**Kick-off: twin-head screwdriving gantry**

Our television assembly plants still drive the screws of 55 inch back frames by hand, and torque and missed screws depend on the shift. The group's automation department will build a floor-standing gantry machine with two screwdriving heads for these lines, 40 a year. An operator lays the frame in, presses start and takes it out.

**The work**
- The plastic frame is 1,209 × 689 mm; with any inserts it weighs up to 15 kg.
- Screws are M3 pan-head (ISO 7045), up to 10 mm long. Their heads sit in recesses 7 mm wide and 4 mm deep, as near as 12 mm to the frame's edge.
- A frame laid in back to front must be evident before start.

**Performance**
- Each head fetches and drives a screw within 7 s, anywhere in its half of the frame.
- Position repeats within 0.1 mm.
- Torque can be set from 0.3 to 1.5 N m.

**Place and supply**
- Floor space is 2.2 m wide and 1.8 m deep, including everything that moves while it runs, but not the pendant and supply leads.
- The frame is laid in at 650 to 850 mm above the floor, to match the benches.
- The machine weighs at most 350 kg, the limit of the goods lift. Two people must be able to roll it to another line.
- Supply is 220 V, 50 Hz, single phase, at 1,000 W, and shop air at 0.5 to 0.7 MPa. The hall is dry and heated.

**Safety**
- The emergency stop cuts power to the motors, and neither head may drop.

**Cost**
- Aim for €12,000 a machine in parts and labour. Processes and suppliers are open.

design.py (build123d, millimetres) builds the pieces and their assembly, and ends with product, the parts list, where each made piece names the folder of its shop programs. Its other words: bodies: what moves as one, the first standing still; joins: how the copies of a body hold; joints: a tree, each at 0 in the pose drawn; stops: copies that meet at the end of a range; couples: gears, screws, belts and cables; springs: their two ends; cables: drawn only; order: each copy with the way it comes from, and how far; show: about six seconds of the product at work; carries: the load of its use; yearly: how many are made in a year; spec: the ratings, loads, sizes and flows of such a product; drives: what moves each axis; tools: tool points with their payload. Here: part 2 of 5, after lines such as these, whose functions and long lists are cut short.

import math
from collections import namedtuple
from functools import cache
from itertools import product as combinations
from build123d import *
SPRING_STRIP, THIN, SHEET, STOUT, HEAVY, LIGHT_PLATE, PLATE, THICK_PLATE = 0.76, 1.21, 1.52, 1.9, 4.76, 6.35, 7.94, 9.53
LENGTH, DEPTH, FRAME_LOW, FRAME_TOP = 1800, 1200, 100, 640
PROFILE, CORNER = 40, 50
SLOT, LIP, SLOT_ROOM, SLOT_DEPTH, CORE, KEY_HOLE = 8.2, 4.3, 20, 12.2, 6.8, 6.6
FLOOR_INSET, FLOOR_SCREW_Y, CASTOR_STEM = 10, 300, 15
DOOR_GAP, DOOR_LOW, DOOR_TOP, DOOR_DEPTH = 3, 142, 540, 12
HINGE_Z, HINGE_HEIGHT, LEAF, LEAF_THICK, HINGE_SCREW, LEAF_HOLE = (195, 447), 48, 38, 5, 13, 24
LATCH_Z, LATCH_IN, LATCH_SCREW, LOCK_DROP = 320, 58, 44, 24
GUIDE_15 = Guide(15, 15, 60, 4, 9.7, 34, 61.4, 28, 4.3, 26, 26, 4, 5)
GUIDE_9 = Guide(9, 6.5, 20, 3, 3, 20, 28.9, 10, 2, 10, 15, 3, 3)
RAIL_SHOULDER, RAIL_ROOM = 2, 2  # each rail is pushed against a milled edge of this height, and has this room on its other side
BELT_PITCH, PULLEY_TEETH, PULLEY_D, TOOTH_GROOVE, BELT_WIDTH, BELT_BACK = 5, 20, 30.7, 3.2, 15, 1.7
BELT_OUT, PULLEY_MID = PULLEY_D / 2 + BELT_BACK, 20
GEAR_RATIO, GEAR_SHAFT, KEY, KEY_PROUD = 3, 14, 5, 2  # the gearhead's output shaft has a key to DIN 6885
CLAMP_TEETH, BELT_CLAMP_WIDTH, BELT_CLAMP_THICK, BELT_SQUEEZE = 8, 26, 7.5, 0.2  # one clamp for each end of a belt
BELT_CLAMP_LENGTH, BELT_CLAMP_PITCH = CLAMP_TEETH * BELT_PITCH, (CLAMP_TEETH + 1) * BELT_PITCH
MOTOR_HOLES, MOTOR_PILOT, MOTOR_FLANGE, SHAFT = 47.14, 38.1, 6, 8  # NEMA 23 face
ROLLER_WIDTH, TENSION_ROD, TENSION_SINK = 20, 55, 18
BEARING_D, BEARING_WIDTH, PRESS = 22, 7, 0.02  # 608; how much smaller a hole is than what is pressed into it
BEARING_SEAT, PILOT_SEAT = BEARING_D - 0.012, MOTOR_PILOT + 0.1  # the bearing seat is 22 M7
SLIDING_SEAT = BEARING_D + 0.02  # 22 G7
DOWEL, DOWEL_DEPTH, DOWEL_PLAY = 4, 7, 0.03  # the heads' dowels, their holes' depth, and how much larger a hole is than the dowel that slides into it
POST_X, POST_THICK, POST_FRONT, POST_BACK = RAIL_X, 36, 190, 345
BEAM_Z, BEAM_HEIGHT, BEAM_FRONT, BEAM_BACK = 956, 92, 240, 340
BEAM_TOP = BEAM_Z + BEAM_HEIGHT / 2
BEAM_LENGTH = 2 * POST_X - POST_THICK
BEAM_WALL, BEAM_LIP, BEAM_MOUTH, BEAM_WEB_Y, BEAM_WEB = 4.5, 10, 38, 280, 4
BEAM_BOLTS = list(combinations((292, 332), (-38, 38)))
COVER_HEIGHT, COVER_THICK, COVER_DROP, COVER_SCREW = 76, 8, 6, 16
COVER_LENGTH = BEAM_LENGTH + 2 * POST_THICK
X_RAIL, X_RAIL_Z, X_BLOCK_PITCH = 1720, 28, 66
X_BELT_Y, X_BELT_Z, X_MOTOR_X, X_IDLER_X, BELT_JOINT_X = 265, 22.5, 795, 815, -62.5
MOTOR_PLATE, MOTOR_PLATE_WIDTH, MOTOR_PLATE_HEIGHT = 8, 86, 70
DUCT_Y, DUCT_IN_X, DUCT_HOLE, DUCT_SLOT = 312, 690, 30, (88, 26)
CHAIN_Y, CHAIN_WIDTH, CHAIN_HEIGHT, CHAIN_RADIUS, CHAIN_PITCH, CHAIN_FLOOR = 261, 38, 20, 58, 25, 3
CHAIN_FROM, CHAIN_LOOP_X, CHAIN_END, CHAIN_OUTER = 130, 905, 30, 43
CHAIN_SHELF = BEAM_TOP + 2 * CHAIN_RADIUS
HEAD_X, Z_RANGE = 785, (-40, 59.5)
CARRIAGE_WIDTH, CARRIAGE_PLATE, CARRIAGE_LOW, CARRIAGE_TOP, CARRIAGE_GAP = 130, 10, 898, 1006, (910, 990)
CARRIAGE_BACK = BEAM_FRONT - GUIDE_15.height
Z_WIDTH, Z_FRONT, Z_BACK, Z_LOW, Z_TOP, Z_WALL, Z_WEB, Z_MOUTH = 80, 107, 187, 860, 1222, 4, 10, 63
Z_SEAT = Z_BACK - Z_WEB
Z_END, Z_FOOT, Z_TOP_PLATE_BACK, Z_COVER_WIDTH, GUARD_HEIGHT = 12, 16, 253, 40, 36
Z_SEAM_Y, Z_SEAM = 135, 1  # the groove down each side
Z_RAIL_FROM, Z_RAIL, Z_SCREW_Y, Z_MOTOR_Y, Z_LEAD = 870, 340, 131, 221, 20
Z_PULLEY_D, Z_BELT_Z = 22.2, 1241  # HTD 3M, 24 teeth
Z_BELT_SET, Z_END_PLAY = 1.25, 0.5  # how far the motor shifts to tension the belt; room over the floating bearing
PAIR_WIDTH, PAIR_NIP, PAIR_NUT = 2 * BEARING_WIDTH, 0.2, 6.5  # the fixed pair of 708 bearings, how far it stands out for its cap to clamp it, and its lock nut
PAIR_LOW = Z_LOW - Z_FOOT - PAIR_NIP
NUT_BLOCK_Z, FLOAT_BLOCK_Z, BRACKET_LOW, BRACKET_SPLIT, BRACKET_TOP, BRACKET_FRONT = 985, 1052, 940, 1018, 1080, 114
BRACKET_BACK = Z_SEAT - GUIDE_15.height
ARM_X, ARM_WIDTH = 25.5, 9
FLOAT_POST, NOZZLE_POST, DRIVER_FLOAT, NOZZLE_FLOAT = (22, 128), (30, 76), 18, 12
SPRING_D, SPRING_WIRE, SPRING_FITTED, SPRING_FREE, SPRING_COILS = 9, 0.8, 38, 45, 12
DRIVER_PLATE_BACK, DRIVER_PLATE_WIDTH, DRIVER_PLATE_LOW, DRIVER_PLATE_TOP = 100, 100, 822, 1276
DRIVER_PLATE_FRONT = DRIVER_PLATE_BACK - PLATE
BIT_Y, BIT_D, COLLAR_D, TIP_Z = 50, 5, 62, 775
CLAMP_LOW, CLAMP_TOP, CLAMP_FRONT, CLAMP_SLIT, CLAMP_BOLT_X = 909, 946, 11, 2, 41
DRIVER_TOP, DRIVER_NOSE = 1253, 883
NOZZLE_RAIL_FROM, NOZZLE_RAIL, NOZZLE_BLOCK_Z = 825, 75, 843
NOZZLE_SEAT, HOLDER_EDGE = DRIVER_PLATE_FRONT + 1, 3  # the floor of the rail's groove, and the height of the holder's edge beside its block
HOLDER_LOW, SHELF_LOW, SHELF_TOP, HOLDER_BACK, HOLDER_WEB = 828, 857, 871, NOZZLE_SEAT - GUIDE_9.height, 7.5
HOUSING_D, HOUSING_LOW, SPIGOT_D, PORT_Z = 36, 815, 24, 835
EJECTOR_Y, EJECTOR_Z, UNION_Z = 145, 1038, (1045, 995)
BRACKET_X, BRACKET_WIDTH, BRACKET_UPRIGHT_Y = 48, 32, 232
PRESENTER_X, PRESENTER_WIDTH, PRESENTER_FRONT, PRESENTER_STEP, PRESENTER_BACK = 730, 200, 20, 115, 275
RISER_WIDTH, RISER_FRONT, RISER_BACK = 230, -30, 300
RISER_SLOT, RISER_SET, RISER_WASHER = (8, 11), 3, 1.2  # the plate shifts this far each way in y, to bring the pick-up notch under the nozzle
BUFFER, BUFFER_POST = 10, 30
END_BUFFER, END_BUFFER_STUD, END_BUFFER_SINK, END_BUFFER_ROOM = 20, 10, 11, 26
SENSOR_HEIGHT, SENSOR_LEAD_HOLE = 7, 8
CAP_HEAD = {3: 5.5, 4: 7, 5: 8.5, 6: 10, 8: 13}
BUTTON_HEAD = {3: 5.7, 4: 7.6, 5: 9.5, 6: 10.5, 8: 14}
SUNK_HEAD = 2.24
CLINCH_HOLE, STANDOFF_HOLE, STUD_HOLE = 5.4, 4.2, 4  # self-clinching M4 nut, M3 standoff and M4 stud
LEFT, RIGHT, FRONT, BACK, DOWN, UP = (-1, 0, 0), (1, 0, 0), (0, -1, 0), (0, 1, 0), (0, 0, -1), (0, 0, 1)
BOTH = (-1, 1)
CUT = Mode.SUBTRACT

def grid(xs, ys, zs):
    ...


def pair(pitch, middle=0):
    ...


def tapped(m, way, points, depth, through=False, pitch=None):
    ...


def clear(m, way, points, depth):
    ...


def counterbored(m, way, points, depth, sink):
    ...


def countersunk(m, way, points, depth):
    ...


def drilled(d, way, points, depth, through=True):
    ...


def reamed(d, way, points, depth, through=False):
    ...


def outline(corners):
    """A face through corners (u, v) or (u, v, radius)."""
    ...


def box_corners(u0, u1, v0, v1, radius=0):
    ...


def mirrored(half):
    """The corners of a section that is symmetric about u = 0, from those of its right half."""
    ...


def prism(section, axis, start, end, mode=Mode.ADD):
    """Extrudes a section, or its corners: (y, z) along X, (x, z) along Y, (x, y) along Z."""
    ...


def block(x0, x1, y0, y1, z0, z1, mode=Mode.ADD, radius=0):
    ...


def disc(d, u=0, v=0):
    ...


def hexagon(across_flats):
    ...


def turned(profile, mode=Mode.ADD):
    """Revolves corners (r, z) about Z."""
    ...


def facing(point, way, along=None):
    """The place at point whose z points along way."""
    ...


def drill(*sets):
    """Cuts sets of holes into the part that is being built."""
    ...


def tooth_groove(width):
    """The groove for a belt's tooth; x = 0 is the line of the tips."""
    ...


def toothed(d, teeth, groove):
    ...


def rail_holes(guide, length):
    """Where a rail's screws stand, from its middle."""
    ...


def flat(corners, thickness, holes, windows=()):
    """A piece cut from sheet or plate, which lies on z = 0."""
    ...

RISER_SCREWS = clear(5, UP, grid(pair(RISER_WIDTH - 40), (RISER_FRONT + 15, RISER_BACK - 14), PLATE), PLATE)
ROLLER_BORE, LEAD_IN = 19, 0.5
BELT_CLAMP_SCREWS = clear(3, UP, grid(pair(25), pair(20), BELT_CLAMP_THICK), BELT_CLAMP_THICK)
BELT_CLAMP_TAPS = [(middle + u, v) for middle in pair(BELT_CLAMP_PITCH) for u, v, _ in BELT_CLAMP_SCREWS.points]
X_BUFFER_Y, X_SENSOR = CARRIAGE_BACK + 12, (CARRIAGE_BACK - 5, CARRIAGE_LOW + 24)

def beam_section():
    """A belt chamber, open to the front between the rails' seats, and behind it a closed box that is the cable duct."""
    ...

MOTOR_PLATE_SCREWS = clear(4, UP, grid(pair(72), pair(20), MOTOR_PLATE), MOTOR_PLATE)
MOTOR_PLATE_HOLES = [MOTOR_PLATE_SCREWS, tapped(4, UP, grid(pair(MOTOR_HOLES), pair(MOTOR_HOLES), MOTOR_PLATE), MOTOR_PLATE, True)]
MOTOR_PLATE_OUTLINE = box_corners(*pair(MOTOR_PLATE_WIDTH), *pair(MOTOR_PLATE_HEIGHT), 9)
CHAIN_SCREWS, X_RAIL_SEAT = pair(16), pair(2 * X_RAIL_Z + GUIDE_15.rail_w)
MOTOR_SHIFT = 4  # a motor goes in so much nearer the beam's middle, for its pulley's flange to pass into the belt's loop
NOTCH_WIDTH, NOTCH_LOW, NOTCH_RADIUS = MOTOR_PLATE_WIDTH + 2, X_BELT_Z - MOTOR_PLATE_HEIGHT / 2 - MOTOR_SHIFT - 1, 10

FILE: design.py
PULLEY_PASS, PULLEY_PASS_Z = 37 + MOTOR_SHIFT, X_BELT_Z - MOTOR_SHIFT / 2
DUCT_SLOT_OUTLINE = box_corners(*pair(DUCT_SLOT[0]), *pair(DUCT_SLOT[1], DUCT_Y), 8)
BEAM_HOLES = [
    tapped(4, FRONT, grid(rail_holes(GUIDE_15, X_RAIL), BEAM_FRONT, pair(2 * X_RAIL_Z)), BEAM_LIP, True),
    tapped(4, BACK, [(s * X_MOTOR_X + x, BEAM_WEB_Y + BEAM_WEB, s * X_BELT_Z + z) for s in BOTH for x, z, _ in MOTOR_PLATE_SCREWS.points], BEAM_WEB, True),
    tapped(4, UP, grid(pair(2 * CHAIN_FROM + CHAIN_END), [CHAIN_Y + y for y in CHAIN_SCREWS], BEAM_HEIGHT / 2), BEAM_WALL, True),
    *[tapped(6, (s, 0, 0), [(s * BEAM_LENGTH / 2, y, z) for y, z in BEAM_BOLTS], 16) for s in BOTH]]


@cache
def make_beam():
    with BuildPart() as beam:
        prism(beam_section(), "X", *pair(BEAM_LENGTH))
        block(*pair(BEAM_LENGTH), BEAM_FRONT - RAIL_SHOULDER, BEAM_FRONT, *X_RAIL_SEAT, CUT)  # both rails' seats and edges
        for s in BOTH:  # a notch for each motor, the pulley's way into the chamber, and the cables' way into the duct
            prism(box_corners(*pair(NOTCH_WIDTH, s * X_MOTOR_X), *sorted((s * NOTCH_LOW, s * BEAM_HEIGHT)), NOTCH_RADIUS), "Y", BEAM_WEB_Y + BEAM_WEB, BEAM_BACK, CUT)
            prism(disc(PULLEY_PASS, s * X_MOTOR_X, s * PULLEY_PASS_Z), "Y", BEAM_WEB_Y, BEAM_WEB_Y + BEAM_WEB, CUT)
            prism(disc(DUCT_HOLE, s * DUCT_IN_X, 0), "Y", BEAM_BACK - BEAM_WALL, BEAM_BACK, CUT)
        prism(DUCT_SLOT_OUTLINE, "Z", BEAM_HEIGHT / 2 - BEAM_WALL, BEAM_HEIGHT / 2, CUT)
        drill(*BEAM_HOLES)
    return beam.part


COVER_SCREWS = clear(4, FRONT, grid(pair(2 * POST_X), 0, pair(2 * COVER_SCREW)), COVER_THICK)


@cache
def make_beam_cover():
    with BuildPart() as cover:
        block(*pair(COVER_LENGTH), 0, COVER_THICK, *pair(COVER_HEIGHT))
        drill(COVER_SCREWS)
    return cover.part


@cache
def make_motor_plate():
    return flat(MOTOR_PLATE_OUTLINE, MOTOR_PLATE, MOTOR_PLATE_HOLES, [disc(PILOT_SEAT)])


# The anchor's root runs between the carriage's blocks and meets the buffers with its ends. Its blade reaches through the beam's mouth to the inner
# strand of its belt, and keeps to that half of the beam, so that the two heads' blades pass each other.
ANCHOR_ROOT, ANCHOR_ROOT_END, ANCHOR_UNDER, ANCHOR_SCREWS = 20, 236, 0.75, pair(90)  # a key reaches the screws beside the Z body
ANCHOR_FACE, BLADE_X, BLADE_Y = X_BELT_Z - BELT_OUT, pair(BELT_CLAMP_PITCH + BELT_CLAMP_LENGTH, BELT_JOINT_X), pair(BELT_CLAMP_WIDTH, X_BELT_Y)
ANCHOR_OUTLINE = [(-CARRIAGE_WIDTH / 2, CARRIAGE_BACK), (CARRIAGE_WIDTH / 2, CARRIAGE_BACK), (CARRIAGE_WIDTH / 2, ANCHOR_ROOT_END), (BLADE_X[1], ANCHOR_ROOT_END, 9),
                  (BLADE_X[1], BLADE_Y[1]), (BLADE_X[0], BLADE_Y[1]), (BLADE_X[0], BLADE_Y[0]), (-CARRIAGE_WIDTH / 2, BLADE_Y[0], 9)]
ANCHOR_BUFFER = tapped(6, LEFT, [(-CARRIAGE_WIDTH / 2, X_BUFFER_Y, 0)], END_BUFFER_STUD + 2)
ANCHOR_HOLES = [tapped(3, UP, [(BELT_JOINT_X + u, X_BELT_Y + v, ANCHOR_FACE) for u, v in BELT_CLAMP_TAPS], ANCHOR_FACE - ANCHOR_UNDER, True),
                tapped(4, FRONT, grid(ANCHOR_SCREWS, CARRIAGE_BACK, 0), 11.5), ANCHOR_BUFFER]


@cache
def make_belt_anchor():
    with BuildPart() as anchor:
        block(*pair(CARRIAGE_WIDTH), CARRIAGE_BACK, ANCHOR_ROOT_END, *pair(ANCHOR_ROOT))
        prism(ANCHOR_OUTLINE, "Z", ANCHOR_UNDER, ANCHOR_FACE)
        drill(*ANCHOR_HOLES)
    return anchor.part


CARRIAGE_FLOOR, CARRIAGE_SEAT = CARRIAGE_BACK - CARRIAGE_PLATE, 6
X_BLOCK_SCREW_X = [x + d for x in pair(X_BLOCK_PITCH) for d in pair(GUIDE_15.holes_x)]
X_BLOCK_SCREW_Z = [BEAM_Z + z + d for z in pair(2 * X_RAIL_Z) for d in pair(GUIDE_15.holes_y)]
Z_BODY_SCREW_X, Z_BODY_SCREW_Z = pair(57), (904, 998)
CHAIN_BRACKET_SCREWS, CHAIN_BRACKET_SCREW_Y = pair(20), 207
CARRIAGE_BLOCK_SCREWS = [counterbored(4, FRONT, grid(X_BLOCK_SCREW_X, CARRIAGE_FLOOR, X_BLOCK_SCREW_Z[:3]), CARRIAGE_PLATE, CARRIAGE_PLATE - CARRIAGE_SEAT),
                         counterbored(4, FRONT, grid(X_BLOCK_SCREW_X, Z_BACK, X_BLOCK_SCREW_Z[3]), CARRIAGE_BACK - Z_BACK, CARRIAGE_BACK - Z_BACK - CARRIAGE_SEAT)]
CARRIAGE_ANCHOR_SCREWS = counterbored(4, FRONT, grid(ANCHOR_SCREWS, CARRIAGE_FLOOR, BEAM_Z), CARRIAGE_PLATE, CARRIAGE_PLATE - CARRIAGE_SEAT)
CARRIAGE_SENSOR = (CARRIAGE_BACK - 5, BEAM_Z + X_RAIL_Z)
CARRIAGE_HOLES = [*CARRIAGE_BLOCK_SCREWS, CARRIAGE_ANCHOR_SCREWS, tapped(5, FRONT, grid(Z_BODY_SCREW_X, Z_BACK, Z_BODY_SCREW_Z), 12),
                  tapped(4, UP, [(s * BRACKET_X + x, CHAIN_BRACKET_SCREW_Y, CARRIAGE_TOP) for s in BOTH for x in CHAIN_BRACKET_SCREWS], 7),
                  tapped(3, RIGHT, [(CARRIAGE_WIDTH / 2, *CARRIAGE_SENSOR)], 7)]


@cache
def make_x_carriage():
    """A plate on four blocks, with an arm above and an arm below the beam's cover."""
    with BuildPart() as carriage:
        block(*pair(CARRIAGE_WIDTH), Z_BACK, CARRIAGE_BACK, CARRIAGE_LOW, CARRIAGE_TOP)
        block(*pair(CARRIAGE_WIDTH), Z_BACK, CARRIAGE_FLOOR, *CARRIAGE_GAP, CUT)
        drill(*CARRIAGE_HOLES)
    return carriage.part


BRACKET_FOOT_Y, BRACKET_SHELF_END = 197, CHAIN_Y + CHAIN_OUTER / 2 + 2
BRACKET_FOOT_SCREWS = clear(4, UP, grid(CHAIN_BRACKET_SCREWS, CHAIN_BRACKET_SCREW_Y, CARRIAGE_TOP + HEAVY), HEAVY)
BRACKET_CHAIN_TAPS = tapped(4, UP, grid(0, [CHAIN_Y + y for y in CHAIN_SCREWS], CHAIN_SHELF), HEAVY, True)


@cache
def make_chain_bracket():
    t, y = HEAVY, BRACKET_UPRIGHT_Y
    with BuildPart() as bracket:
        prism([(BRACKET_FOOT_Y, CARRIAGE_TOP), (y + t, CARRIAGE_TOP, 2 * t), (y + t, CHAIN_SHELF - t, t), (BRACKET_SHELF_END, CHAIN_SHELF - t), (BRACKET_SHELF_END, CHAIN_SHELF),
               (y, CHAIN_SHELF, 2 * t), (y, CARRIAGE_TOP + t, t), (BRACKET_FOOT_Y, CARRIAGE_TOP + t)], "X", *pair(BRACKET_WIDTH))
        drill(BRACKET_FOOT_SCREWS, BRACKET_CHAIN_TAPS)
    return bracket.part


# ------------------------------------------------------------------ Z slide
Z_END_SCREWS = [*combinations(pair(Z_WIDTH - 9), [Z_FRONT + 5]), *combinations(pair(56), [Z_BACK - Z_WEB / 2])]
Z_RAIL_MID = Z_RAIL_FROM + Z_RAIL / 2
Z_DOWELS = list(combinations(pair(32), [Z_BACK - Z_WEB / 2]))  # they set both end plates, and so the screw, in line with the rail
Z_LAND, Z_RAIL_SEAT = 14, (-GUIDE_15.rail_w / 2, GUIDE_15.rail_w / 2 + RAIL_ROOM)
Z_SENSOR, Z_SENSOR_HOLE_Z = (26, 1134), 1070
EJECTOR_SCREWS = [(y, EJECTOR_Z) for y in pair(40, EJECTOR_Y)]
Z_BODY_SCREWS = clear(5, FRONT, grid(Z_BODY_SCREW_X, Z_SEAT, Z_BODY_SCREW_Z), Z_WEB)
Z_LEAD_HOLE = drilled(SENSOR_LEAD_HOLE, FRONT, [(Z_SENSOR[0], Z_SEAT, Z_SENSOR_HOLE_Z)], Z_WEB)
Z_BODY_HOLES = [Z_BODY_SCREWS, tapped(4, FRONT, grid(0, Z_SEAT, [Z_RAIL_MID + z for z in rail_holes(GUIDE_15, Z_RAIL)]), Z_WEB, True),
                tapped(3, FRONT, [(Z_SENSOR[0], Z_SEAT, Z_SENSOR[1])], Z_WEB, True), Z_LEAD_HOLE,
                *[tapped(4, (s, 0, 0), [(s * Z_WIDTH / 2, y, z) for y, z in EJECTOR_SCREWS], Z_WALL, True) for s in BOTH],
                *[tapped(4, way, [(x, y, z) for x, y in Z_END_SCREWS], 12) for way, z in ((DOWN, Z_LOW), (UP, Z_TOP))],
                *[reamed(DOWEL + DOWEL_PLAY, way, [(x, y, z) for x, y in Z_DOWELS], DOWEL_DEPTH) for way, z in ((DOWN, Z_LOW), (UP, Z_TOP))]]


@cache
def z_section():
    half, inner = Z_WIDTH / 2, Z_WIDTH / 2 - Z_WALL
    seam = [(half, Z_SEAM_Y + 2 * Z_SEAM), (half - Z_SEAM, Z_SEAM_Y + Z_SEAM), (half - Z_SEAM, Z_SEAM_Y - Z_SEAM), (half, Z_SEAM_Y - 2 * Z_SEAM)]
    land = [(Z_LAND + RAIL_SHOULDER, Z_SEAT), (Z_LAND, Z_SEAT - RAIL_SHOULDER)]
    return outline(mirrored([(half, Z_BACK, 1), *seam, (half, Z_FRONT, 1), (Z_MOUTH / 2, Z_FRONT, 1), (Z_MOUTH / 2, Z_FRONT + 10, 1), (inner, Z_FRONT + 14), (inner, Z_SEAT, 1), *land]))


@cache
def make_z_body():
    with BuildPart() as body:
        prism(z_section(), "Z", Z_LOW, Z_TOP)
        block(*Z_RAIL_SEAT, Z_SEAT - RAIL_SHOULDER, Z_SEAT, Z_LOW, Z_TOP, CUT)
        drill(*Z_BODY_HOLES)
    return body.part


Z_COVER_SCREW_X, BEARING_PASS = pair(26), 19
Z_FOOT_OUTLINE, Z_HEAD_OUTLINE = (box_corners(*pair(Z_WIDTH), Z_FRONT, back, 1) for back in (Z_BACK, Z_TOP_PLATE_BACK))
GUARD_SCREWS = list(combinations(pair(56), [(Z_SCREW_Y + Z_MOTOR_Y) / 2 - 10]))
Z_COVER_TAPS = tapped(3, FRONT, grid(Z_COVER_SCREW_X, Z_FRONT, Z_END / 2), 7)
Z_FOOT_SCREWS = clear(4, DOWN, [(*p, 0) for p in Z_END_SCREWS], Z_FOOT)
Z_HEAD_SCREWS = clear(4, UP, [(*p, Z_END) for p in Z_END_SCREWS], Z_END)
Z_FOOT_BUFFER, Z_HEAD_BUFFER = tapped(4, UP, [(-27, 140, Z_FOOT)], 8), tapped(4, DOWN, [(*FLOAT_POST, 0)], 8)
Z_FOOT_DOWELS, Z_HEAD_DOWELS = (reamed(DOWEL - PRESS, way, [(*p, z) for p in Z_DOWELS], DOWEL_DEPTH) for way, z in ((UP, Z_FOOT), (DOWN, 0)))
BEARING_CAP_SCREWS = clear(3, DOWN, grid(pair(24), pair(24), 0), STOUT)
Z_FOOT_HOLES = [Z_FOOT_SCREWS, Z_COVER_TAPS, Z_FOOT_BUFFER, Z_FOOT_DOWELS, tapped(3, DOWN, [(x, Z_SCREW_Y + y, 0) for x, y, _ in BEARING_CAP_SCREWS.points], 7)]
Z_MOTOR_BOLTS = drilled(4 + 2 * Z_BELT_SET, UP, grid(pair(MOTOR_HOLES), pair(MOTOR_HOLES, Z_MOTOR_Y), Z_END), Z_END)
Z_PILOT_ROOM, MOTOR_WASHER = math.ceil(MOTOR_PILOT + 2 * Z_BELT_SET), 3
Z_HEAD_HOLES = [Z_HEAD_SCREWS, Z_COVER_TAPS, Z_HEAD_BUFFER, Z_HEAD_DOWELS, Z_MOTOR_BOLTS, tapped(4, UP, [(*p, Z_END) for p in GUARD_SCREWS], Z_END, True)]


FIXED_SEAT_DEPTH, FLOATING_SEAT_DEPTH = PAIR_WIDTH - PAIR_NIP, BEARING_WIDTH + Z_END_PLAY


def bearing_seat(depth, thickness):
    """Cuts a bearing's seat, with its lead-in and shoulder, into the underside of a plate."""
    r = SLIDING_SEAT / 2
    with BuildPart(mode=Mode.PRIVATE) as seat:
        turned([(0, 0), (r + LEAD_IN, 0), (r, LEAD_IN), (r, depth), (BEARING_PASS / 2, depth), (BEARING_PASS / 2, thickness), (0, thickness)])
    with Locations((0, Z_SCREW_Y)):
        add(seat.part, mode=CUT)


@cache
def make_z_foot_plate():
    with BuildPart() as plate:
        prism(Z_FOOT_OUTLINE, "Z", 0, Z_FOOT)
        bearing_seat(FIXED_SEAT_DEPTH, Z_FOOT)
        drill(*Z_FOOT_HOLES)
    return plate.part


@cache
def make_bearing_cap():
    return flat(box_corners(*pair(34), *pair(34), 4), STOUT, [BEARING_CAP_SCREWS], [disc(BEARING_PASS)])


@cache
def make_z_head_plate():
    with BuildPart() as plate:
        prism(Z_HEAD_OUTLINE, "Z", 0, Z_END)
        bearing_seat(FLOATING_SEAT_DEPTH, Z_END)
        prism(disc(Z_PILOT_ROOM, 0, Z_MOTOR_Y), "Z", 0, Z_END, CUT)
        drill(*Z_HEAD_HOLES)
    return plate.part


Z_COVER_OUTLINE = box_corners(*pair(Z_COVER_WIDTH), Z_LOW - Z_FOOT, Z_TOP + Z_END, 2)
Z_COVER_SCREWS = clear(3, UP, grid(Z_COVER_SCREW_X, (Z_LOW - Z_FOOT + Z_END / 2, Z_TOP + Z_END / 2), STOUT), STOUT)


@cache
def make_z_cover():
    return flat(Z_COVER_OUTLINE, STOUT, [Z_COVER_SCREWS])


GUARD_WALL, GUARD_OVERHANG = 2.4, 3
GUARD_HOLES = clear(4, UP, [(*p, GUARD_HEIGHT) for p in GUARD_SCREWS], GUARD_HEIGHT)


@cache
def make_belt_guard():
    x, y0, y1 = Z_WIDTH / 2 + GUARD_OVERHANG, Z_FRONT - GUARD_OVERHANG, Z_TOP_PLATE_BACK + GUARD_OVERHANG
    with BuildPart() as guard:
        block(-x, x, y0, y1, 0, GUARD_HEIGHT, radius=6)
        chamfer(guard.edges().group_by(Axis.Z)[-1], 3)
        block(GUARD_WALL - x, x - GUARD_WALL, y0 + GUARD_WALL, y1 - GUARD_WALL, 0, GUARD_HEIGHT - GUARD_WALL - 1.6, CUT, 6 - GUARD_WALL)
        for p in GUARD_SCREWS:
            prism(disc(11, *p), "Z", 0, GUARD_HEIGHT - GUARD_WALL)
        drill(GUARD_HOLES)
    return guard.part


def block_screws(z):
    depth = BRACKET_BACK - BRACKET_FRONT
    return counterbored(4, FRONT, grid(pair(GUIDE_15.holes_y), BRACKET_FRONT, pair(GUIDE_15.holes_x, z)), depth, depth - 26)


BRACKET_HALF, NUT_D, NUT_PILOT, NUT_SCREWS, SCREW_PASS = ARM_X + ARM_WIDTH / 2, 24, 3, pair(32 * math.sqrt(0.5)), 14
NUT_SEAT, SPIGOT_SEAT = NUT_D + 0.05, SPIGOT_D + 0.05
NUT_BRACKET_HOLES = [block_screws(NUT_BLOCK_Z), tapped(4, DOWN, [(x, Z_SCREW_Y + y, BRACKET_LOW) for x in NUT_SCREWS for y in NUT_SCREWS], 9),
                     drilled(SCREW_PASS, DOWN, [(0, Z_SCREW_Y, BRACKET_LOW)], BRACKET_SPLIT - BRACKET_LOW), tapped(5, UP, grid(pair(2 * FLOAT_POST[0]), FLOAT_POST[1], BRACKET_SPLIT), 11)]
FLOAT_ARM_SCREW_Z = pair(40, FLOAT_BLOCK_Z - 3)
FLOAT_BRACKET_HOLES = [block_screws(FLOAT_BLOCK_Z), tapped(5, FRONT, grid(pair(2 * ARM_X), DRIVER_PLATE_BACK, FLOAT_ARM_SCREW_Z), 11),
                       drilled(SCREW_PASS, UP, [(0, Z_SCREW_Y, BRACKET_TOP)], BRACKET_TOP - BRACKET_SPLIT), drilled(6.4, UP, grid(pair(2 * FLOAT_POST[0]), FLOAT_POST[1], BRACKET_TOP), BRACKET_TOP - BRACKET_SPLIT)]


@cache
def make_nut_bracket():
    with BuildPart() as bracket:
        block(-BRACKET_HALF, BRACKET_HALF, BRACKET_FRONT, BRACKET_BACK, BRACKET_LOW, BRACKET_SPLIT)
        prism(disc(NUT_SEAT, 0, Z_SCREW_Y), "Z", BRACKET_LOW, BRACKET_LOW + NUT_PILOT + 1, CUT)
        drill(*NUT_BRACKET_HOLES)
    return bracket.part


@cache
def make_float_bracket():
    """Its two arms pass the Z cover and carry the driver plate."""
    with BuildPart() as bracket:
        block(-BRACKET_HALF, BRACKET_HALF, DRIVER_PLATE_BACK, BRACKET_BACK, BRACKET_SPLIT, BRACKET_TOP)
        block(*pair(2 * ARM_X - ARM_WIDTH), DRIVER_PLATE_BACK, BRACKET_FRONT, BRACKET_SPLIT, BRACKET_TOP, CUT)
        drill(*FLOAT_BRACKET_HOLES)
    return bracket.part


@cache
def make_float_spring():
    with BuildPart() as spring:
        turned(box_corners(SPRING_D / 2 - SPRING_WIRE, SPRING_D / 2, 0, SPRING_FITTED))
    return spring.part


# ------------------------------------------------------------------ driver mount and nozzle
CLAMP_Z, NOZZLE_RAIL_MID = (CLAMP_LOW + CLAMP_TOP) / 2, NOZZLE_RAIL_FROM + NOZZLE_RAIL / 2
DRIVER_PLATE_OUTLINE = box_corners(*pair(DRIVER_PLATE_WIDTH), DRIVER_PLATE_LOW, DRIVER_PLATE_TOP, 2)
DRIVER_PLATE_SCREWS = countersunk(5, UP, grid(pair(2 * ARM_X), FLOAT_ARM_SCREW_Z, PLATE), PLATE)
DRIVER_CLAMP_SCREWS = countersunk(5, DOWN, grid(pair(2 * CLAMP_BOLT_X), pair(20, CLAMP_Z), 0), PLATE)
# Bit and nozzle take their axis from one set-up of the plate: the clamp from two dowels, the rail from the edge of its groove
CLAMP_DOWEL_X = pair(2 * CLAMP_BOLT_X)
DRIVER_PLATE_DOWELS = reamed(DOWEL - PRESS, UP, grid(CLAMP_DOWEL_X, CLAMP_Z, PLATE), PLATE, True)
NOZZLE_GROOVE = box_corners(-GUIDE_9.rail_w / 2, GUIDE_9.rail_w / 2 + RAIL_ROOM, DRIVER_PLATE_LOW - 5, NOZZLE_RAIL_FROM + NOZZLE_RAIL + 5, 4)
GROOVE_FLOOR = DRIVER_PLATE_BACK - NOZZLE_SEAT
NOZZLE_RAIL_TAPS = tapped(3, UP, grid(0, [NOZZLE_RAIL_MID + z for z in rail_holes(GUIDE_9, NOZZLE_RAIL)], GROOVE_FLOOR), GROOVE_FLOOR, True)
DRIVER_PLATE_HOLES = [DRIVER_PLATE_DOWELS, DRIVER_PLATE_SCREWS, DRIVER_CLAMP_SCREWS, NOZZLE_RAIL_TAPS,
                      *[tapped(3, (s, 0, 0), [(s * DRIVER_PLATE_WIDTH / 2, z, PLATE / 2)], 8) for s, z in zip(BOTH, UNION_Z)]]


@cache
def make_driver_plate():
    with BuildPart() as plate:
        prism(DRIVER_PLATE_OUTLINE, "Z", 0, PLATE)
        prism(NOZZLE_GROOVE, "Z", GROOVE_FLOOR, PLATE, CUT)
        drill(*DRIVER_PLATE_HOLES)
    return plate.part


CLAMP_FACE, CAP_FACE = BIT_Y + CLAMP_SLIT / 2, BIT_Y - CLAMP_SLIT / 2
CLAMP_HOLES = [tapped(5, BACK, grid(pair(2 * CLAMP_BOLT_X), DRIVER_PLATE_FRONT, pair(20, CLAMP_Z)), 12), tapped(5, FRONT, grid(pair(2 * CLAMP_BOLT_X), CLAMP_FACE, CLAMP_Z), 14),
               drilled(6.4, UP, [(*NOZZLE_POST, CLAMP_TOP)], CLAMP_TOP - CLAMP_LOW), reamed(DOWEL + DOWEL_PLAY, BACK, grid(CLAMP_DOWEL_X, DRIVER_PLATE_FRONT, CLAMP_Z), DOWEL_DEPTH)]
CAP_SCREWS = counterbored(5, FRONT, grid(pair(2 * CLAMP_BOLT_X), CLAMP_FRONT, CLAMP_Z), CAP_FACE - CLAMP_FRONT, 12)


def clamp_outline(y0, y1):
    return box_corners(*pair(DRIVER_PLATE_WIDTH), y0, y1, 1)


def clamp_half(y0, y1, holes):
    with BuildPart() as half:
        prism(clamp_outline(y0, y1), "Z", CLAMP_LOW, CLAMP_TOP)
        prism(disc(COLLAR_D, 0, BIT_Y), "Z", CLAMP_LOW, CLAMP_TOP, CUT)
        drill(*holes)
    return half.part


@cache
def make_driver_clamp():
    return clamp_half(CLAMP_FACE, DRIVER_PLATE_FRONT, CLAMP_HOLES)


@cache
def make_clamp_cap():
    return clamp_half(CLAMP_FRONT, CAP_FACE, [CAP_SCREWS])


HOLDER_FRONT = BIT_Y - 20
HOLDER_OUTLINE = [(-27, HOLDER_FRONT, 3), (27, HOLDER_FRONT, 3), (27, 58, 9), (37, 68, 3), (37, HOLDER_BACK + HOLDER_EDGE), (-27, HOLDER_BACK + HOLDER_EDGE, 1)]
HOLDER_WEB_HALF = 16
HOLDER_SCREWS = clear(3, FRONT, grid(pair(GUIDE_9.holes_y), HOLDER_BACK - HOLDER_WEB, pair(GUIDE_9.holes_x, NOZZLE_BLOCK_Z)), HOLDER_WEB)
SHELF_MID = (SHELF_LOW + SHELF_TOP) / 2
HOLDER_HOLES = [HOLDER_SCREWS, tapped(5, UP, [(*NOZZLE_POST, SHELF_TOP)], SHELF_TOP - SHELF_LOW, True), tapped(4, FRONT, [(0, HOLDER_FRONT, SHELF_MID)], BIT_Y - HOLDER_FRONT - SPIGOT_D / 2 + 1, True)]


@cache
def make_nozzle_holder():
    with BuildPart() as holder:
        prism(HOLDER_OUTLINE, "Z", SHELF_LOW, SHELF_TOP)
        block(-HOLDER_WEB_HALF, HOLDER_WEB_HALF, HOLDER_BACK - HOLDER_WEB, HOLDER_BACK + HOLDER_EDGE, HOLDER_LOW, SHELF_LOW)
        block(-GUIDE_9.width / 2, DRIVER_PLATE_WIDTH / 2, HOLDER_BACK, HOLDER_BACK + HOLDER_EDGE, HOLDER_LOW, SHELF_TOP, CUT)  # the block's seat and edge
        prism(disc(SPIGOT_SEAT, 0, BIT_Y), "Z", SHELF_LOW, SHELF_TOP, CUT)
        drill(*HOLDER_HOLES)
    return holder.part


SEAL_D, SEAL_WIDTH, RECESS_D, RECESS_Z, CHAMBER_D, TIP_THREAD, TIP_THREAD_LENGTH = 12, 4, 16, 861, 8.5, 10, 10
HOUSING_PORTS = [tapped(5, (s, 0, 0), [(s * HOUSING_D / 2, 0, PORT_Z)], HOUSING_D / 2, True) for s in BOTH]
SEAL_Z, TIP_TAP_Z = RECESS_Z - SEAL_WIDTH, HOUSING_LOW + TIP_THREAD_LENGTH + 3
HOUSING_OUTSIDE = [(SPIGOT_D / 2 - LEAD_IN, SHELF_TOP), (SPIGOT_D / 2, SHELF_TOP - LEAD_IN), (SPIGOT_D / 2, SHELF_LOW), (HOUSING_D / 2, SHELF_LOW), (HOUSING_D / 2, HOUSING_LOW + 6), (HOUSING_D / 2 - 6, HOUSING_LOW)]
HOUSING_INSIDE = [(RECESS_D / 2, SHELF_TOP), (RECESS_D / 2, RECESS_Z), (SEAL_D / 2 + LEAD_IN, RECESS_Z), (SEAL_D / 2, RECESS_Z - LEAD_IN), (SEAL_D / 2, SEAL_Z), (CHAMBER_D / 2, SEAL_Z),
                  (CHAMBER_D / 2, TIP_TAP_Z), (TIP_THREAD / 2, TIP_TAP_Z)]


@cache
def make_nozzle_housing():
    with BuildPart() as housing:
        turned([*HOUSING_OUTSIDE, (TIP_THREAD / 2, HOUSING_LOW), *HOUSING_INSIDE[::-1]])
        drill(*HOUSING_PORTS)
    return housing.part


TIP_D, TIP_FLATS, TIP_COLLAR_HEIGHT, TIP_RELIEF, TIP_RELIEF_D, TIP_ROOT = 10, 14, 6, 2.5, 7.8, 1
TIP_SEAT, TIP_SEAT_DEPTH, TIP_BORE = 5.8, 2.5, 4.6  # for the head of an ISO 7045 M3 screw, 5.3 to 5.6 across
TIP_SHANK = [(TIP_D / 2 - 1, TIP_Z), (TIP_D / 2, TIP_Z + 4), (TIP_D / 2, HOUSING_LOW - TIP_COLLAR_HEIGHT - 1), (TIP_D / 2 + 1, HOUSING_LOW - TIP_COLLAR_HEIGHT),
             (TIP_FLATS / 2 + 1.5, HOUSING_LOW - TIP_COLLAR_HEIGHT)]


@cache
def make_nozzle_tip():
    """The vacuum draws the screw's head against the seat's shoulder; the bar's hexagon stays for a spanner."""
    top = HOUSING_LOW + TIP_THREAD_LENGTH
    with BuildPart() as tip:
        turned([(TIP_SEAT / 2, TIP_Z + LEAD_IN), (TIP_SEAT / 2 + LEAD_IN, TIP_Z), *TIP_SHANK, (TIP_SHANK[-1][0], HOUSING_LOW), (TIP_RELIEF_D / 2, HOUSING_LOW, TIP_ROOT),
                (TIP_RELIEF_D / 2, HOUSING_LOW + TIP_RELIEF, TIP_ROOT), (TIP_THREAD / 2, HOUSING_LOW + TIP_RELIEF), (TIP_THREAD / 2, top - 1), (TIP_THREAD / 2 - 1, top), (TIP_BORE / 2, top),
                (TIP_BORE / 2, TIP_Z + TIP_SEAT_DEPTH), (TIP_SEAT / 2, TIP_Z + TIP_SEAT_DEPTH)])
        prism(hexagon(TIP_FLATS), "Z", TIP_Z, top, Mode.INTERSECT)
    return tip.part


PRESENTER_FEET = list(combinations(pair(PRESENTER_WIDTH - 50), (PRESENTER_FRONT + 25, PRESENTER_BACK - 25)))
RISER_OUTLINE = box_corners(*pair(RISER_WIDTH), RISER_FRONT, RISER_BACK, 3)
RISER_FOOT_SCREWS = countersunk(4, DOWN, [(*p, 0) for p in PRESENTER_FEET], PLATE)
RISER_SLOTS = [box_corners(*pair(RISER_SLOT[0], x), *pair(RISER_SLOT[1], y), 3) for x, y, _ in RISER_SCREWS.points]


@cache
def make_presenter_plate():
    return flat(RISER_OUTLINE, PLATE, [RISER_FOOT_SCREWS], RISER_SLOTS)


# ------------------------------------------------------------------ bought: fasteners
@cache
def make_screw(kind, m, length):
    """ISO 4762 (Cap), ISO 7380 (Button), ISO 10642 (Countersunk) or ISO 4026 (Set)."""
    r, tip = m / 2, min(0.12 * m, 0.6)
    cap, button, sunk = CAP_HEAD[m] / 2, BUTTON_HEAD[m] / 2, SUNK_HEAD * m / 2
    head = {"Cap": [(r, 0), (cap, 0), (cap, 0.9 * m), (0.9 * cap, m), (0, m)],
            "Button": [(r, 0), (button, 0), (button, 0.08 * m), (0.9 * button, 0.22 * m), (0.4 * button, 0.55 * m), (0, 0.55 * m)],
            "Countersunk": [(r, r - sunk), (sunk, 0), (0, 0)], "Set": [(r, 0), (0, 0)]}[kind]
    top, key = head[-1][1], {"Cap": 0.8, "Button": 0.6, "Countersunk": 0.6, "Set": 0.5}[kind] * m
    with BuildPart() as screw:
        turned([(0, -length), (r - tip, -length), (r, tip - length), *head])
        prism(hexagon(key), "Z", top - 0.4 * m, top, CUT)
    return screw.part

@cache
def make_shoulder_screw(length):
    """ISO 7379, shoulder 6, thread M5."""
    with BuildPart() as screw:
        turned([(0, -9.5), (2, -9.5), (2.5, -9), (2.5, 0), (3, 0), (3, length), (5, length), (5, length + 4.5), (0, length + 4.5)])
        prism(hexagon(3), "Z", length + 2, length + 4.5, CUT)
    return screw.part


@cache
def make_nut(m, across_flats, height):
    with BuildPart() as nut:
        prism(hexagon(across_flats), "Z", 0, height)
        prism(disc(m), "Z", 0, height, CUT)
    return nut.part


@cache
def make_t_nut(m):
    """A hammer nut for slot 8: it drops into the slot and turns across it."""
    with BuildPart() as nut:
        block(-3.9, 3.9, -8, 8, -LIP - 2.9, -LIP)
        prism(disc(7.8), "Z", -LIP, -0.8)
        prism(disc(m), "Z", -LIP - 2.9, 0, CUT)
    return nut.part


@cache
def make_pin(d, length):
    with BuildPart() as pin:
        turned([(0, 0), (0.4 * d, 0), (d / 2, 0.1 * d), (d / 2, length - 0.1 * d), (0.4 * d, length), (0, length)])
    return pin.part


@cache
def make_ring(bore, outside, height):
    with BuildPart() as ring:
        turned(box_corners(bore / 2, outside / 2, 0, height))
    return ring.part


RING_SHOULDER, BALL_CIRCLE, BALL = 12.5, (SHAFT + BEARING_D) / 2, 4  # 608


@cache
def make_inner_ring():
    with BuildPart() as ring:
        turned(box_corners(SHAFT / 2, RING_SHOULDER / 2, 0, BEARING_WIDTH))
        with Locations((0, 0, BEARING_WIDTH / 2)):
            Torus(BALL_CIRCLE / 2, BALL / 2, mode=CUT)
    return ring.part


@cache
def make_outer_ring():
    with BuildPart() as ring:
        turned(box_corners(RING_SHOULDER / 2 + 0.05, BEARING_D / 2, 0, BEARING_WIDTH))
        with Locations((0, 0, BEARING_WIDTH / 2)):
            Torus(BALL_CIRCLE / 2, BALL / 2 - 0.05)
    return ring.part


@cache
def make_clinch_nut():
    with BuildPart() as nut:
        turned([(2, -0.9), (CLINCH_HOLE / 2, -0.9), (CLINCH_HOLE / 2, 0), (3.95, 0), (3.95, 2), (2, 2)])
    return nut.part


@cache
def make_earth_stud():
    with BuildPart() as stud:
        turned([(0, 0), (2, 0), (2, 9.5), (1.55, 10), (0, 10)])
    return stud.part


@cache
def make_nylon_nut(m, across_flats, thread, height):
    """ISO 10511."""
    with BuildPart() as nut:
        prism(hexagon(across_flats), "Z", 0, thread)
        turned([(0, thread), (0.475 * across_flats, thread), (0.4 * across_flats, height), (0, height)])
        prism(disc(m), "Z", 0, height, CUT)
    return nut.part


@cache
def make_tension_rod():
    with BuildPart() as rod:
        prism(disc(6), "Z", -TENSION_ROD, 0)
    return rod.part


# ------------------------------------------------------------------ bought: cabinet fittings
@cache
def make_strip(length):
    leg, barb = SLOT / 2 - 0.05, 0.4
    with BuildPart() as strip:
        prism(mirrored([(5, 0.8), (5.5, 0), (leg, 0), (leg, -LIP), (leg + barb, -LIP), (leg - 0.3, -LIP - 1.4), (leg - 0.8, -LIP - 1.4), (leg - 0.8, 0)]), "X", *pair(length))
    return strip.part


@cache
def make_frame_leaf():
    third = HINGE_HEIGHT / 6
    with BuildPart() as leaf:
        block(-LEAF, 0, 0, LEAF_THICK, *pair(HINGE_HEIGHT))
        prism(disc(2 * LEAF_THICK), "Z", *pair(HINGE_HEIGHT))
        block(-LEAF_THICK - 0.2, LEAF_THICK, -LEAF_THICK, LEAF_THICK, -third, third, CUT)
        prism(disc(4), "Z", -third, third)
        for z in pair(2 * HINGE_SCREW):
            prism(box_corners(*pair(10.6, -LEAF_HOLE), *pair(5.5, z), 2.7), "Y", 0, LEAF_THICK, CUT)
    return leaf.part


@cache
def make_door_leaf():
    third = HINGE_HEIGHT / 6 - 0.05
    with BuildPart() as leaf:
        block(LEAF_THICK + 0.2, LEAF, 0, LEAF_THICK, *pair(HINGE_HEIGHT))
        block(0, LEAF, 0, LEAF_THICK, -third, third)
        prism(disc(2 * LEAF_THICK), "Z", -third, third)
        prism(disc(4.1), "Z", -third, third, CUT)
        drill(clear(5, FRONT, grid(LEAF_HOLE, 0, pair(2 * HINGE_SCREW)), LEAF_THICK))
    return leaf.part


LATCH_TAPS = tapped(4, UP, grid(0, pair(2 * LATCH_SCREW), 0), 6)


@cache
def make_latch_case():
    with BuildPart() as case:
        block(-15, 15, -56, 56, -8, 0, radius=10)
        chamfer(case.edges().group_by(Axis.Z)[0], 2)
        block(-9, 9, -38, 38, -8, -6.5, CUT, 4)
        block(-8, 8, -37, 12, -8.5, -6.5, radius=3)
        prism(disc(18.6, 0, LOCK_DROP), "Z", 0, 16.4)
        prism(disc(12.1, 0, LOCK_DROP), "Z", -8, 16.4, CUT)
        drill(LATCH_TAPS)
    return case.part


LATCH_SQUARE, TONGUE_Z, TONGUE = 7, 16.5, 3
BARREL_TAP = tapped(5, UP, [(0, 0, TONGUE_Z + TONGUE)], 10)


@cache
def make_latch_barrel():
    with BuildPart() as barrel:
        turned([(0, -8.5), (7.5, -8.5), (7.5, -6.55), (6, -6.55), (6, TONGUE_Z), (0, TONGUE_Z)])
        block(*pair(LATCH_SQUARE), *pair(LATCH_SQUARE), TONGUE_Z, TONGUE_Z + TONGUE - 0.3)
        block(-0.8, 0.8, -4, 4, -8.5, -5, CUT)
        drill(BARREL_TAP)
    return barrel.part


@cache
def make_latch_tongue():
    with BuildPart() as tongue:
        block(-9, LATCH_IN + DOOR_GAP + 7, -8, 8, TONGUE_Z, TONGUE_Z + TONGUE, radius=6)
        block(*pair(LATCH_SQUARE + 0.1), *pair(LATCH_SQUARE + 0.1), TONGUE_Z, TONGUE_Z + TONGUE, CUT)
    return tongue.part


@cache
def make_door_catch():
    with BuildPart() as catch:
        block(-20, 20, DOOR_DEPTH - PROFILE / 2, 12, 0, 13, radius=1)
        drill(counterbored(5, UP, [(0, 0, 13)], 13, 8))
    return catch.part


CASTOR_TRAIL, CASTOR_AXLE, CASTOR_WHEEL = 22, -55, 64


@cache
def make_castor_fork():
    with BuildPart() as fork:
        turned([(0, CASTOR_STEM), (6, CASTOR_STEM), (6, 0), (26, 0), (28, -4), (28, -16), (0, -16)])
        prism([(-24, -16), (27, -16), (CASTOR_TRAIL + 20, CASTOR_AXLE + 8, 10), (CASTOR_TRAIL + 12, CASTOR_AXLE - 18, 10), (CASTOR_TRAIL - 14, CASTOR_AXLE - 16, 10)], "Y", -17, 17)
        block(-30, 50, -14.5, 14.5, -90, -19, CUT)
        prism(disc(8, CASTOR_TRAIL, CASTOR_AXLE), "Y", -20, 20)
        prism([(-20, -16), (-20, -19), (-44, -40), (-72, -44), (-72, -41), (-45.5, -37.2)], "Y", -14, 14)  # brake pedal
    return fork.part


@cache
def make_castor_wheel():
    with BuildPart() as wheel:
        turned([(4.05, -14.4), (9, -14.4), (9, -13), (CASTOR_WHEEL / 2, -13, 5), (CASTOR_WHEEL / 2, 13, 5), (9, 13), (9, 14.4), (4.05, 14.4)])
    return wheel.part


@cache
def make_foot():
    with BuildPart() as foot:
        turned([(0, 0), (46, 0), (46, 6, 2), (16, 20), (6, 20), (6, 119), (5, 120), (0, 120)])
        prism(hexagon(19), "Z", 20, 30)
    return foot.part


@cache
def make_grommet(hole, bore, wall=THIN):
    with BuildPart() as grommet:
        turned([(bore / 2, -wall - 2), (hole / 2 + 0.6, -wall - 2), (hole / 2 + 0.6, -wall), (hole / 2, -wall), (hole / 2, 0), (hole / 2 + 3, 0), (hole / 2 + 2, 2), (bore / 2, 2)])
    return grommet.part


# ------------------------------------------------------------------ bought: guides and drives
def rail_section(g, gap=0):
    w, h, waist = g.rail_w / 2 + gap, g.rail_h, g.rail_w / 10
    return mirrored([(w, 0), (w, 0.35 * h - gap), (w - waist, 0.5 * h), (w - waist, 0.62 * h), (w, 0.77 * h - gap), (w, h + gap)])


def rail_screws(g, length):
    return counterbored(g.screw, UP, grid(rail_holes(g, length), 0, g.rail_h), g.rail_h, g.rail_h - g.seat)


def block_taps(g):
    return tapped(g.tap, UP, grid(pair(g.holes_x), pair(g.holes_y), g.height), g.tap_depth)


@cache
def make_rail(g, length):
    with BuildPart() as rail:
        prism(rail_section(g), "X", *pair(length))
        drill(rail_screws(g, length))
    return rail.part


@cache
def make_block(g):
    with BuildPart() as runner:
        block(*pair(0.66 * g.length), *pair(g.width), g.under, g.height)
        block(*pair(g.length), *pair(g.width - 1), g.under, g.height - 0.6)  # end caps with wipers
        prism(rail_section(g, 0.03), "X", *pair(g.length), CUT)
        drill(block_taps(g))
    return runner.part


MOTOR_SCREWS = clear(4, DOWN, grid(pair(MOTOR_HOLES), pair(MOTOR_HOLES), -MOTOR_FLANGE), MOTOR_FLANGE)
Motor = namedtuple("Motor", "frame length gearhead shaft_d shaft way sockets")  # keyed sockets for motor, encoder and brake leads
AXIS_MOTOR = Motor(60, 175, 65, GEAR_SHAFT, 35, RIGHT, ((30, 0, -167), (30, 0, -155)))
Z_MOTOR = Motor(57, 128, 0, SHAFT, 21, DOWN, ((-13, 12, -128), (0, 12, -128), (13, 12, -128)))
SOCKET_D, SOCKET_LENGTH = 11, 12
SHAFT_FLAT = SHAFT / 2 - 0.5


@cache
def make_motor(kind):
    a, b, length = kind.frame / 2, 19, kind.length
    with BuildPart() as motor:
        block(-a, a, -a, a, -MOTOR_FLANGE, 0, radius=3)
        prism(mirrored([(b, -a), (b, -b, 3), (a, -b), (a, b), (b, b, 3), (b, a)]), "Z", -length, -MOTOR_FLANGE)
        if kind.gearhead:  # its round gear case, between flange and adapter
            block(-a, a, -a, a, 20 - kind.gearhead, -MOTOR_FLANGE, CUT)
            prism(disc(kind.frame - 4), "Z", 20 - kind.gearhead, -MOTOR_FLANGE)
        for z in (kind.gearhead + 18, length - 40, length - 24):  # seams of end shields, brake and encoder cap
            with BuildPart(mode=Mode.PRIVATE) as seam:
                block(-a, a, -a, a, -z - 0.8, -z)
                block(0.5 - a, a - 0.5, 0.5 - a, a - 0.5, -z - 0.8, -z, CUT)
            add(seam.part, mode=CUT)
        prism(disc(MOTOR_PILOT), "Z", 0, 1.6)
        with Locations(*[facing(p, kind.way) * Pos(0, 0, SOCKET_LENGTH / 2 - 0.5) for p in kind.sockets]):
            Cylinder(SOCKET_D / 2, SOCKET_LENGTH + 1)
        turned([(0, 1.6), (kind.shaft_d / 2 + 0.03, 1.6), (kind.shaft_d / 2 + 0.03, -15), (14, -15), (14, -60), (0, -60)], CUT)
        drill(MOTOR_SCREWS)
    return motor.part


@cache
def make_rotor(kind):
    """The turning part: a gearhead's output shaft with its key, or a motor's shaft with a flat."""
    r, shaft = kind.shaft_d / 2, kind.shaft
    with BuildPart() as rotor:
        turned([(0, shaft), (r - 0.5, shaft), (r, shaft - 0.5), (r, -15.05), (13.7, -15.05), (13.7, -59.95), (0, -59.95)])
        if kind.gearhead:
            block(-r - KEY_PROUD, 0, *pair(KEY), 7, shaft - 3)
        else:
            block(SHAFT_FLAT, SHAFT, -SHAFT, SHAFT, 4, shaft, CUT)
    return rotor.part


Pulley = namedtuple("Pulley", "d teeth groove bore hub_d hub flange_d flange face screw tip")  # tip: how far from the axis the set screw bears
DRIVE_PULLEY = Pulley(PULLEY_D, PULLEY_TEETH, TOOTH_GROOVE, GEAR_SHAFT, 28, 10, 36, 1.5, 17, 4, GEAR_SHAFT / 2)
Z_PULLEY = Pulley(Z_PULLEY_D, 24, 1.8, SHAFT, 16, 7, 27, 1, 10, 3, SHAFT_FLAT)


def pulley_tap(p):
    return tapped(p.screw, RIGHT, [(p.hub_d / 2, 0, p.hub / 2)], p.hub_d / 2 - 2, True)


@cache
def make_pulley(p):
    low, high = p.hub + p.flange, p.hub + p.flange + p.face
    with BuildPart() as pulley:
        prism(disc(p.hub_d), "Z", 0, p.hub)
        prism(disc(p.flange_d), "Z", p.hub, low)
        prism(toothed(p.d, p.teeth, p.groove), "Z", low, high)
        prism(disc(p.flange_d), "Z", high, high + p.flange)
        prism(disc(p.bore), "Z", 0, high + p.flange, CUT)
        if p.bore == GEAR_SHAFT:
            block(-p.bore / 2 - KEY_PROUD - 0.3, 0, *pair(KEY), 0, high + p.flange, CUT)
        drill(pulley_tap(p))
    return pulley.part


@cache
def make_belt(span, d, back, width):
    """The belt's back, round two toothed wheels."""
    with BuildPart() as belt:
        with BuildSketch():
            with Locations((span / 2, 0)):
                SlotCenterToCenter(span, d + 2 * back)
                SlotCenterToCenter(span, d, mode=CUT)
        extrude(amount=width / 2, both=True)
    return belt.part


@cache
def make_belt_clamp():
    """It is screwed down on both sides of the belt, and its two lands set the squeeze."""
    tips, way = BELT_BACK - BELT_SQUEEZE, pair(BELT_WIDTH + 0.4)
    with BuildPart() as clamp:
        block(*pair(BELT_CLAMP_LENGTH), *pair(BELT_CLAMP_WIDTH), 0, BELT_CLAMP_THICK)
        block(*pair(BELT_CLAMP_LENGTH), *way, 0, tips, CUT)
        for k in range(CLAMP_TEETH):
            prism(Pos((k - (CLAMP_TEETH - 1) / 2) * BELT_PITCH, tips) * Rot(0, 0, 90) * tooth_groove(TOOTH_GROOVE), "Y", *way, CUT)
        drill(BELT_CLAMP_SCREWS)
    return clamp.part


Z_PULLEY_MID = Z_PULLEY.hub + Z_PULLEY.flange + Z_PULLEY.face / 2
BALL_SCREW_D, NUT_FLANGE, NUT_LENGTH = 12, 8, 35
NUT_FLANGE_SCREWS = clear(4, DOWN, grid(NUT_SCREWS, NUT_SCREWS, BRACKET_LOW - NUT_FLANGE), NUT_FLANGE)


@cache
def make_ball_screw():
    """Its foot is locked in the fixed pair of bearings. The upper bearing is pressed on against the shoulder and floats in its seat; the other journals are a slip fit."""
    low, seat, top, r, slip = PAIR_LOW - PAIR_NUT - 1, PAIR_LOW + PAIR_WIDTH, Z_BELT_Z + Z_PULLEY_MID, SHAFT / 2, SHAFT / 2 - 0.005
    with BuildPart() as screw:
        turned([(0, low), (slip - 0.5, low), (slip, low + 0.5), (slip, seat), (BALL_SCREW_D / 2, seat), (BALL_SCREW_D / 2, Z_TOP), (r, Z_TOP), (r, Z_TOP + BEARING_WIDTH),
                (slip, Z_TOP + BEARING_WIDTH + 1), (slip, top - 0.5), (slip - 0.5, top), (0, top)])
        block(SHAFT_FLAT, SHAFT, -SHAFT, SHAFT, top - 10, top, CUT)
    return screw.part


@cache
def make_bearing_nut():
    with BuildPart() as nut:
        prism(disc(BALL_SCREW_D), "Z", 0, 2)
        prism(hexagon(14), "Z", 2, PAIR_NUT)
        prism(disc(SHAFT), "Z", 0, PAIR_NUT, CUT)
    return nut.part


@cache
def make_ball_nut():
    with BuildPart() as nut:
        prism(disc(40), "Z", BRACKET_LOW - NUT_FLANGE, BRACKET_LOW)
        block(-20, 20, -15, 15, BRACKET_LOW - NUT_FLANGE, BRACKET_LOW, Mode.INTERSECT)
        prism(disc(NUT_D), "Z", BRACKET_LOW - NUT_LENGTH, BRACKET_LOW + NUT_PILOT)
        prism(disc(BALL_SCREW_D + 0.06), "Z", BRACKET_LOW - NUT_LENGTH, BRACKET_LOW + NUT_PILOT, CUT)
        drill(NUT_FLANGE_SCREWS)
    return nut.part


@cache
def make_buffer():
    with BuildPart() as buffer:
        turned([(0, -7), (2, -7), (2, 0), (6, 0), (6, BUFFER, 2), (0, BUFFER)])
    return buffer.part


@cache
def make_end_buffer():
    with BuildPart() as buffer:
        turned([(0, -END_BUFFER_STUD), (3, -END_BUFFER_STUD), (3, 0), (END_BUFFER / 2, 0), (END_BUFFER / 2, END_BUFFER, 2), (0, END_BUFFER)])
    return buffer.part


def spacer_tap(height):
    return tapped(4, UP, [(0, 0, height)], 10)


@cache
def make_spacer(height):
    with BuildPart() as spacer:
        prism(hexagon(8), "Z", 0, height)
        prism(disc(4), "Z", -7, 0)
        drill(spacer_tap(height))
    return spacer.part


SENSOR_SCREW = counterbored(3, UP, [(0, 0, SENSOR_HEIGHT)], SENSOR_HEIGHT, 3.2)


@cache
def make_sensor():
    """It looks away from the face that it is screwed to."""
    with BuildPart() as sensor:
        block(-18, 10, -6, 6, 0, SENSOR_HEIGHT, radius=1)
        block(-14, -6, -3.5, 3.5, SENSOR_HEIGHT - 0.3, SENSOR_HEIGHT, CUT, 1)  # the window
        drill(SENSOR_SCREW)
    return sensor.part


# The left cable chain. Its run lies on the beam and its loop travels with the head; the links' pins are left off
CHAIN_FIXED_SCREWS = countersunk(4, UP, grid(-CHAIN_FROM - CHAIN_END / 2, CHAIN_SCREWS, BEAM_TOP + CHAIN_FLOOR), CHAIN_FLOOR)
CHAIN_MOVING_SCREWS = countersunk(4, UP, grid(-HEAD_X - BRACKET_X, CHAIN_SCREWS, CHAIN_SHELF + CHAIN_FLOOR), CHAIN_FLOOR)
CHAIN_LOOP_Z, CHAIN_TIP = BEAM_TOP + CHAIN_RADIUS + CHAIN_HEIGHT / 2, HEAD_X + BRACKET_X - CHAIN_END / 2


def chain(side, width, links, end_x, end_z, screws, room=None):
    """A hollow band with the outline side(height), parted into links, and an open bracket at its end."""
    inside = CHAIN_WIDTH - 2 * CHAIN_FLOOR
    with BuildPart(mode=Mode.PRIVATE) as gap:  # between two links' cross bars
        block(-6, 6, *pair(inside), -CHAIN_HEIGHT, CHAIN_HEIGHT)
        for s in BOTH:
            block(-1, 1, s * inside / 2, s * width, 5, CHAIN_HEIGHT)
            block(-1, 1, s * inside / 2, s * width, -CHAIN_HEIGHT, -5)
    with BuildPart() as band:
        prism(side(CHAIN_HEIGHT), "Y", *pair(width))
        prism(side(CHAIN_HEIGHT - 2 * CHAIN_FLOOR), "Y", *pair(inside), CUT)
        with Locations(*links):
            add(gap.part, mode=CUT)
        block(end_x - CHAIN_END, end_x, *pair(inside), end_z + CHAIN_FLOOR, end_z + CHAIN_HEIGHT, CUT)
        for box in room or ():
            block(*box, CUT)
        drill(screws)
    return band.part


@cache
def make_chain_run():
    z = CHAIN_LOOP_Z - CHAIN_RADIUS
    links = [Pos(-x, 0, z) for x in range(CHAIN_FROM + CHAIN_END + 16, CHAIN_LOOP_X - 8, CHAIN_PITCH)]
    return chain(lambda height: box_corners(-CHAIN_LOOP_X, -CHAIN_FROM, *pair(height, z)), CHAIN_WIDTH, links, -CHAIN_FROM, BEAM_TOP, CHAIN_FIXED_SCREWS)


@cache
def make_chain_loop():
    def side(height):
        with BuildSketch() as bow:
            with Locations((-CHAIN_LOOP_X, CHAIN_LOOP_Z)):
                Circle(CHAIN_RADIUS + height / 2)
                Circle(CHAIN_RADIUS - height / 2, mode=CUT)
                Rectangle(200, 200, align=(Align.MIN, Align.CENTER), mode=CUT)
            add(outline(box_corners(-CHAIN_LOOP_X, -CHAIN_TIP, *pair(height, CHAIN_LOOP_Z + CHAIN_RADIUS))))
        return bow.sketch

    links = [Pos(-CHAIN_LOOP_X, 0, CHAIN_LOOP_Z) * Rot(0, 180 * (k + 0.5) / 7, 0) * Pos(0, 0, -CHAIN_RADIUS) for k in range(7)]
    links += [Pos(x - CHAIN_LOOP_X, 0, CHAIN_LOOP_Z + CHAIN_RADIUS) for x in range(14, int(CHAIN_LOOP_X - CHAIN_TIP) - CHAIN_END - 8, CHAIN_PITCH)]
    room = [(-LENGTH, 0, *pair(width), BEAM_Z, BEAM_TOP + height + 0.3) for width, height in ((CHAIN_WIDTH + 0.6, CHAIN_HEIGHT), (CHAIN_OUTER, 0))]
    return chain(side, CHAIN_OUTER, links, -CHAIN_TIP, CHAIN_SHELF, CHAIN_MOVING_SCREWS, room)


# ------------------------------------------------------------------ bought: driver and nozzle parts
SHELL_LOW, GRIP_R, SHELL_R, SLEEVE_LOW, BIT_TOP, BIT_NECK, BIT_LOW = 990, 35, 38, 874, 898, 850, TIP_Z + 8
SWITCH_Z, HANGER_Z = (1152, 1186), 1232


@cache
def make_driver_shell():
    with BuildPart() as shell:
        turned([(0, SHELL_LOW), (GRIP_R + 1, SHELL_LOW), (GRIP_R + 1, 1020, 60), (GRIP_R, 1045, 60), (GRIP_R, 1105, 200), (SHELL_R, 1150, 200), (SHELL_R, 1212, 80), (GRIP_R - 3, DRIVER_TOP, 14), (0, DRIVER_TOP)])
        prism(box_corners(-8, 8, *SWITCH_Z, 6), "Y", -SHELL_R, 4 - SHELL_R, CUT)
        prism(disc(2.6, 0, HANGER_Z), "X", -SHELL_R, SHELL_R, CUT)
    return shell.part


@cache
def make_driver_switch():
    with BuildPart() as switch:
        prism(box_corners(-7.8, 7.8, SWITCH_Z[0] + 0.2, SWITCH_Z[1] - 0.2, 5.8), "Y", -SHELL_R - 2, 4 - SHELL_R)
    return switch.part


@cache
def make_driver_hanger():
    """The wire bail, folded down over the front."""
    r, drop = SHELL_R + 2, 24
    with BuildPart() as hanger:
        with BuildLine():
            ThreePointArc((-r, 0, HANGER_Z), (0, -r, HANGER_Z - drop), (r, 0, HANGER_Z))
        with BuildSketch(Plane(hanger.pending_edges[0] @ 0, z_dir=hanger.pending_edges[0] % 0)):
            Circle(1.2)
        sweep()
        prism(disc(2.6, 0, HANGER_Z), "X", -r - 1.5, r + 1.5)
    return hanger.part
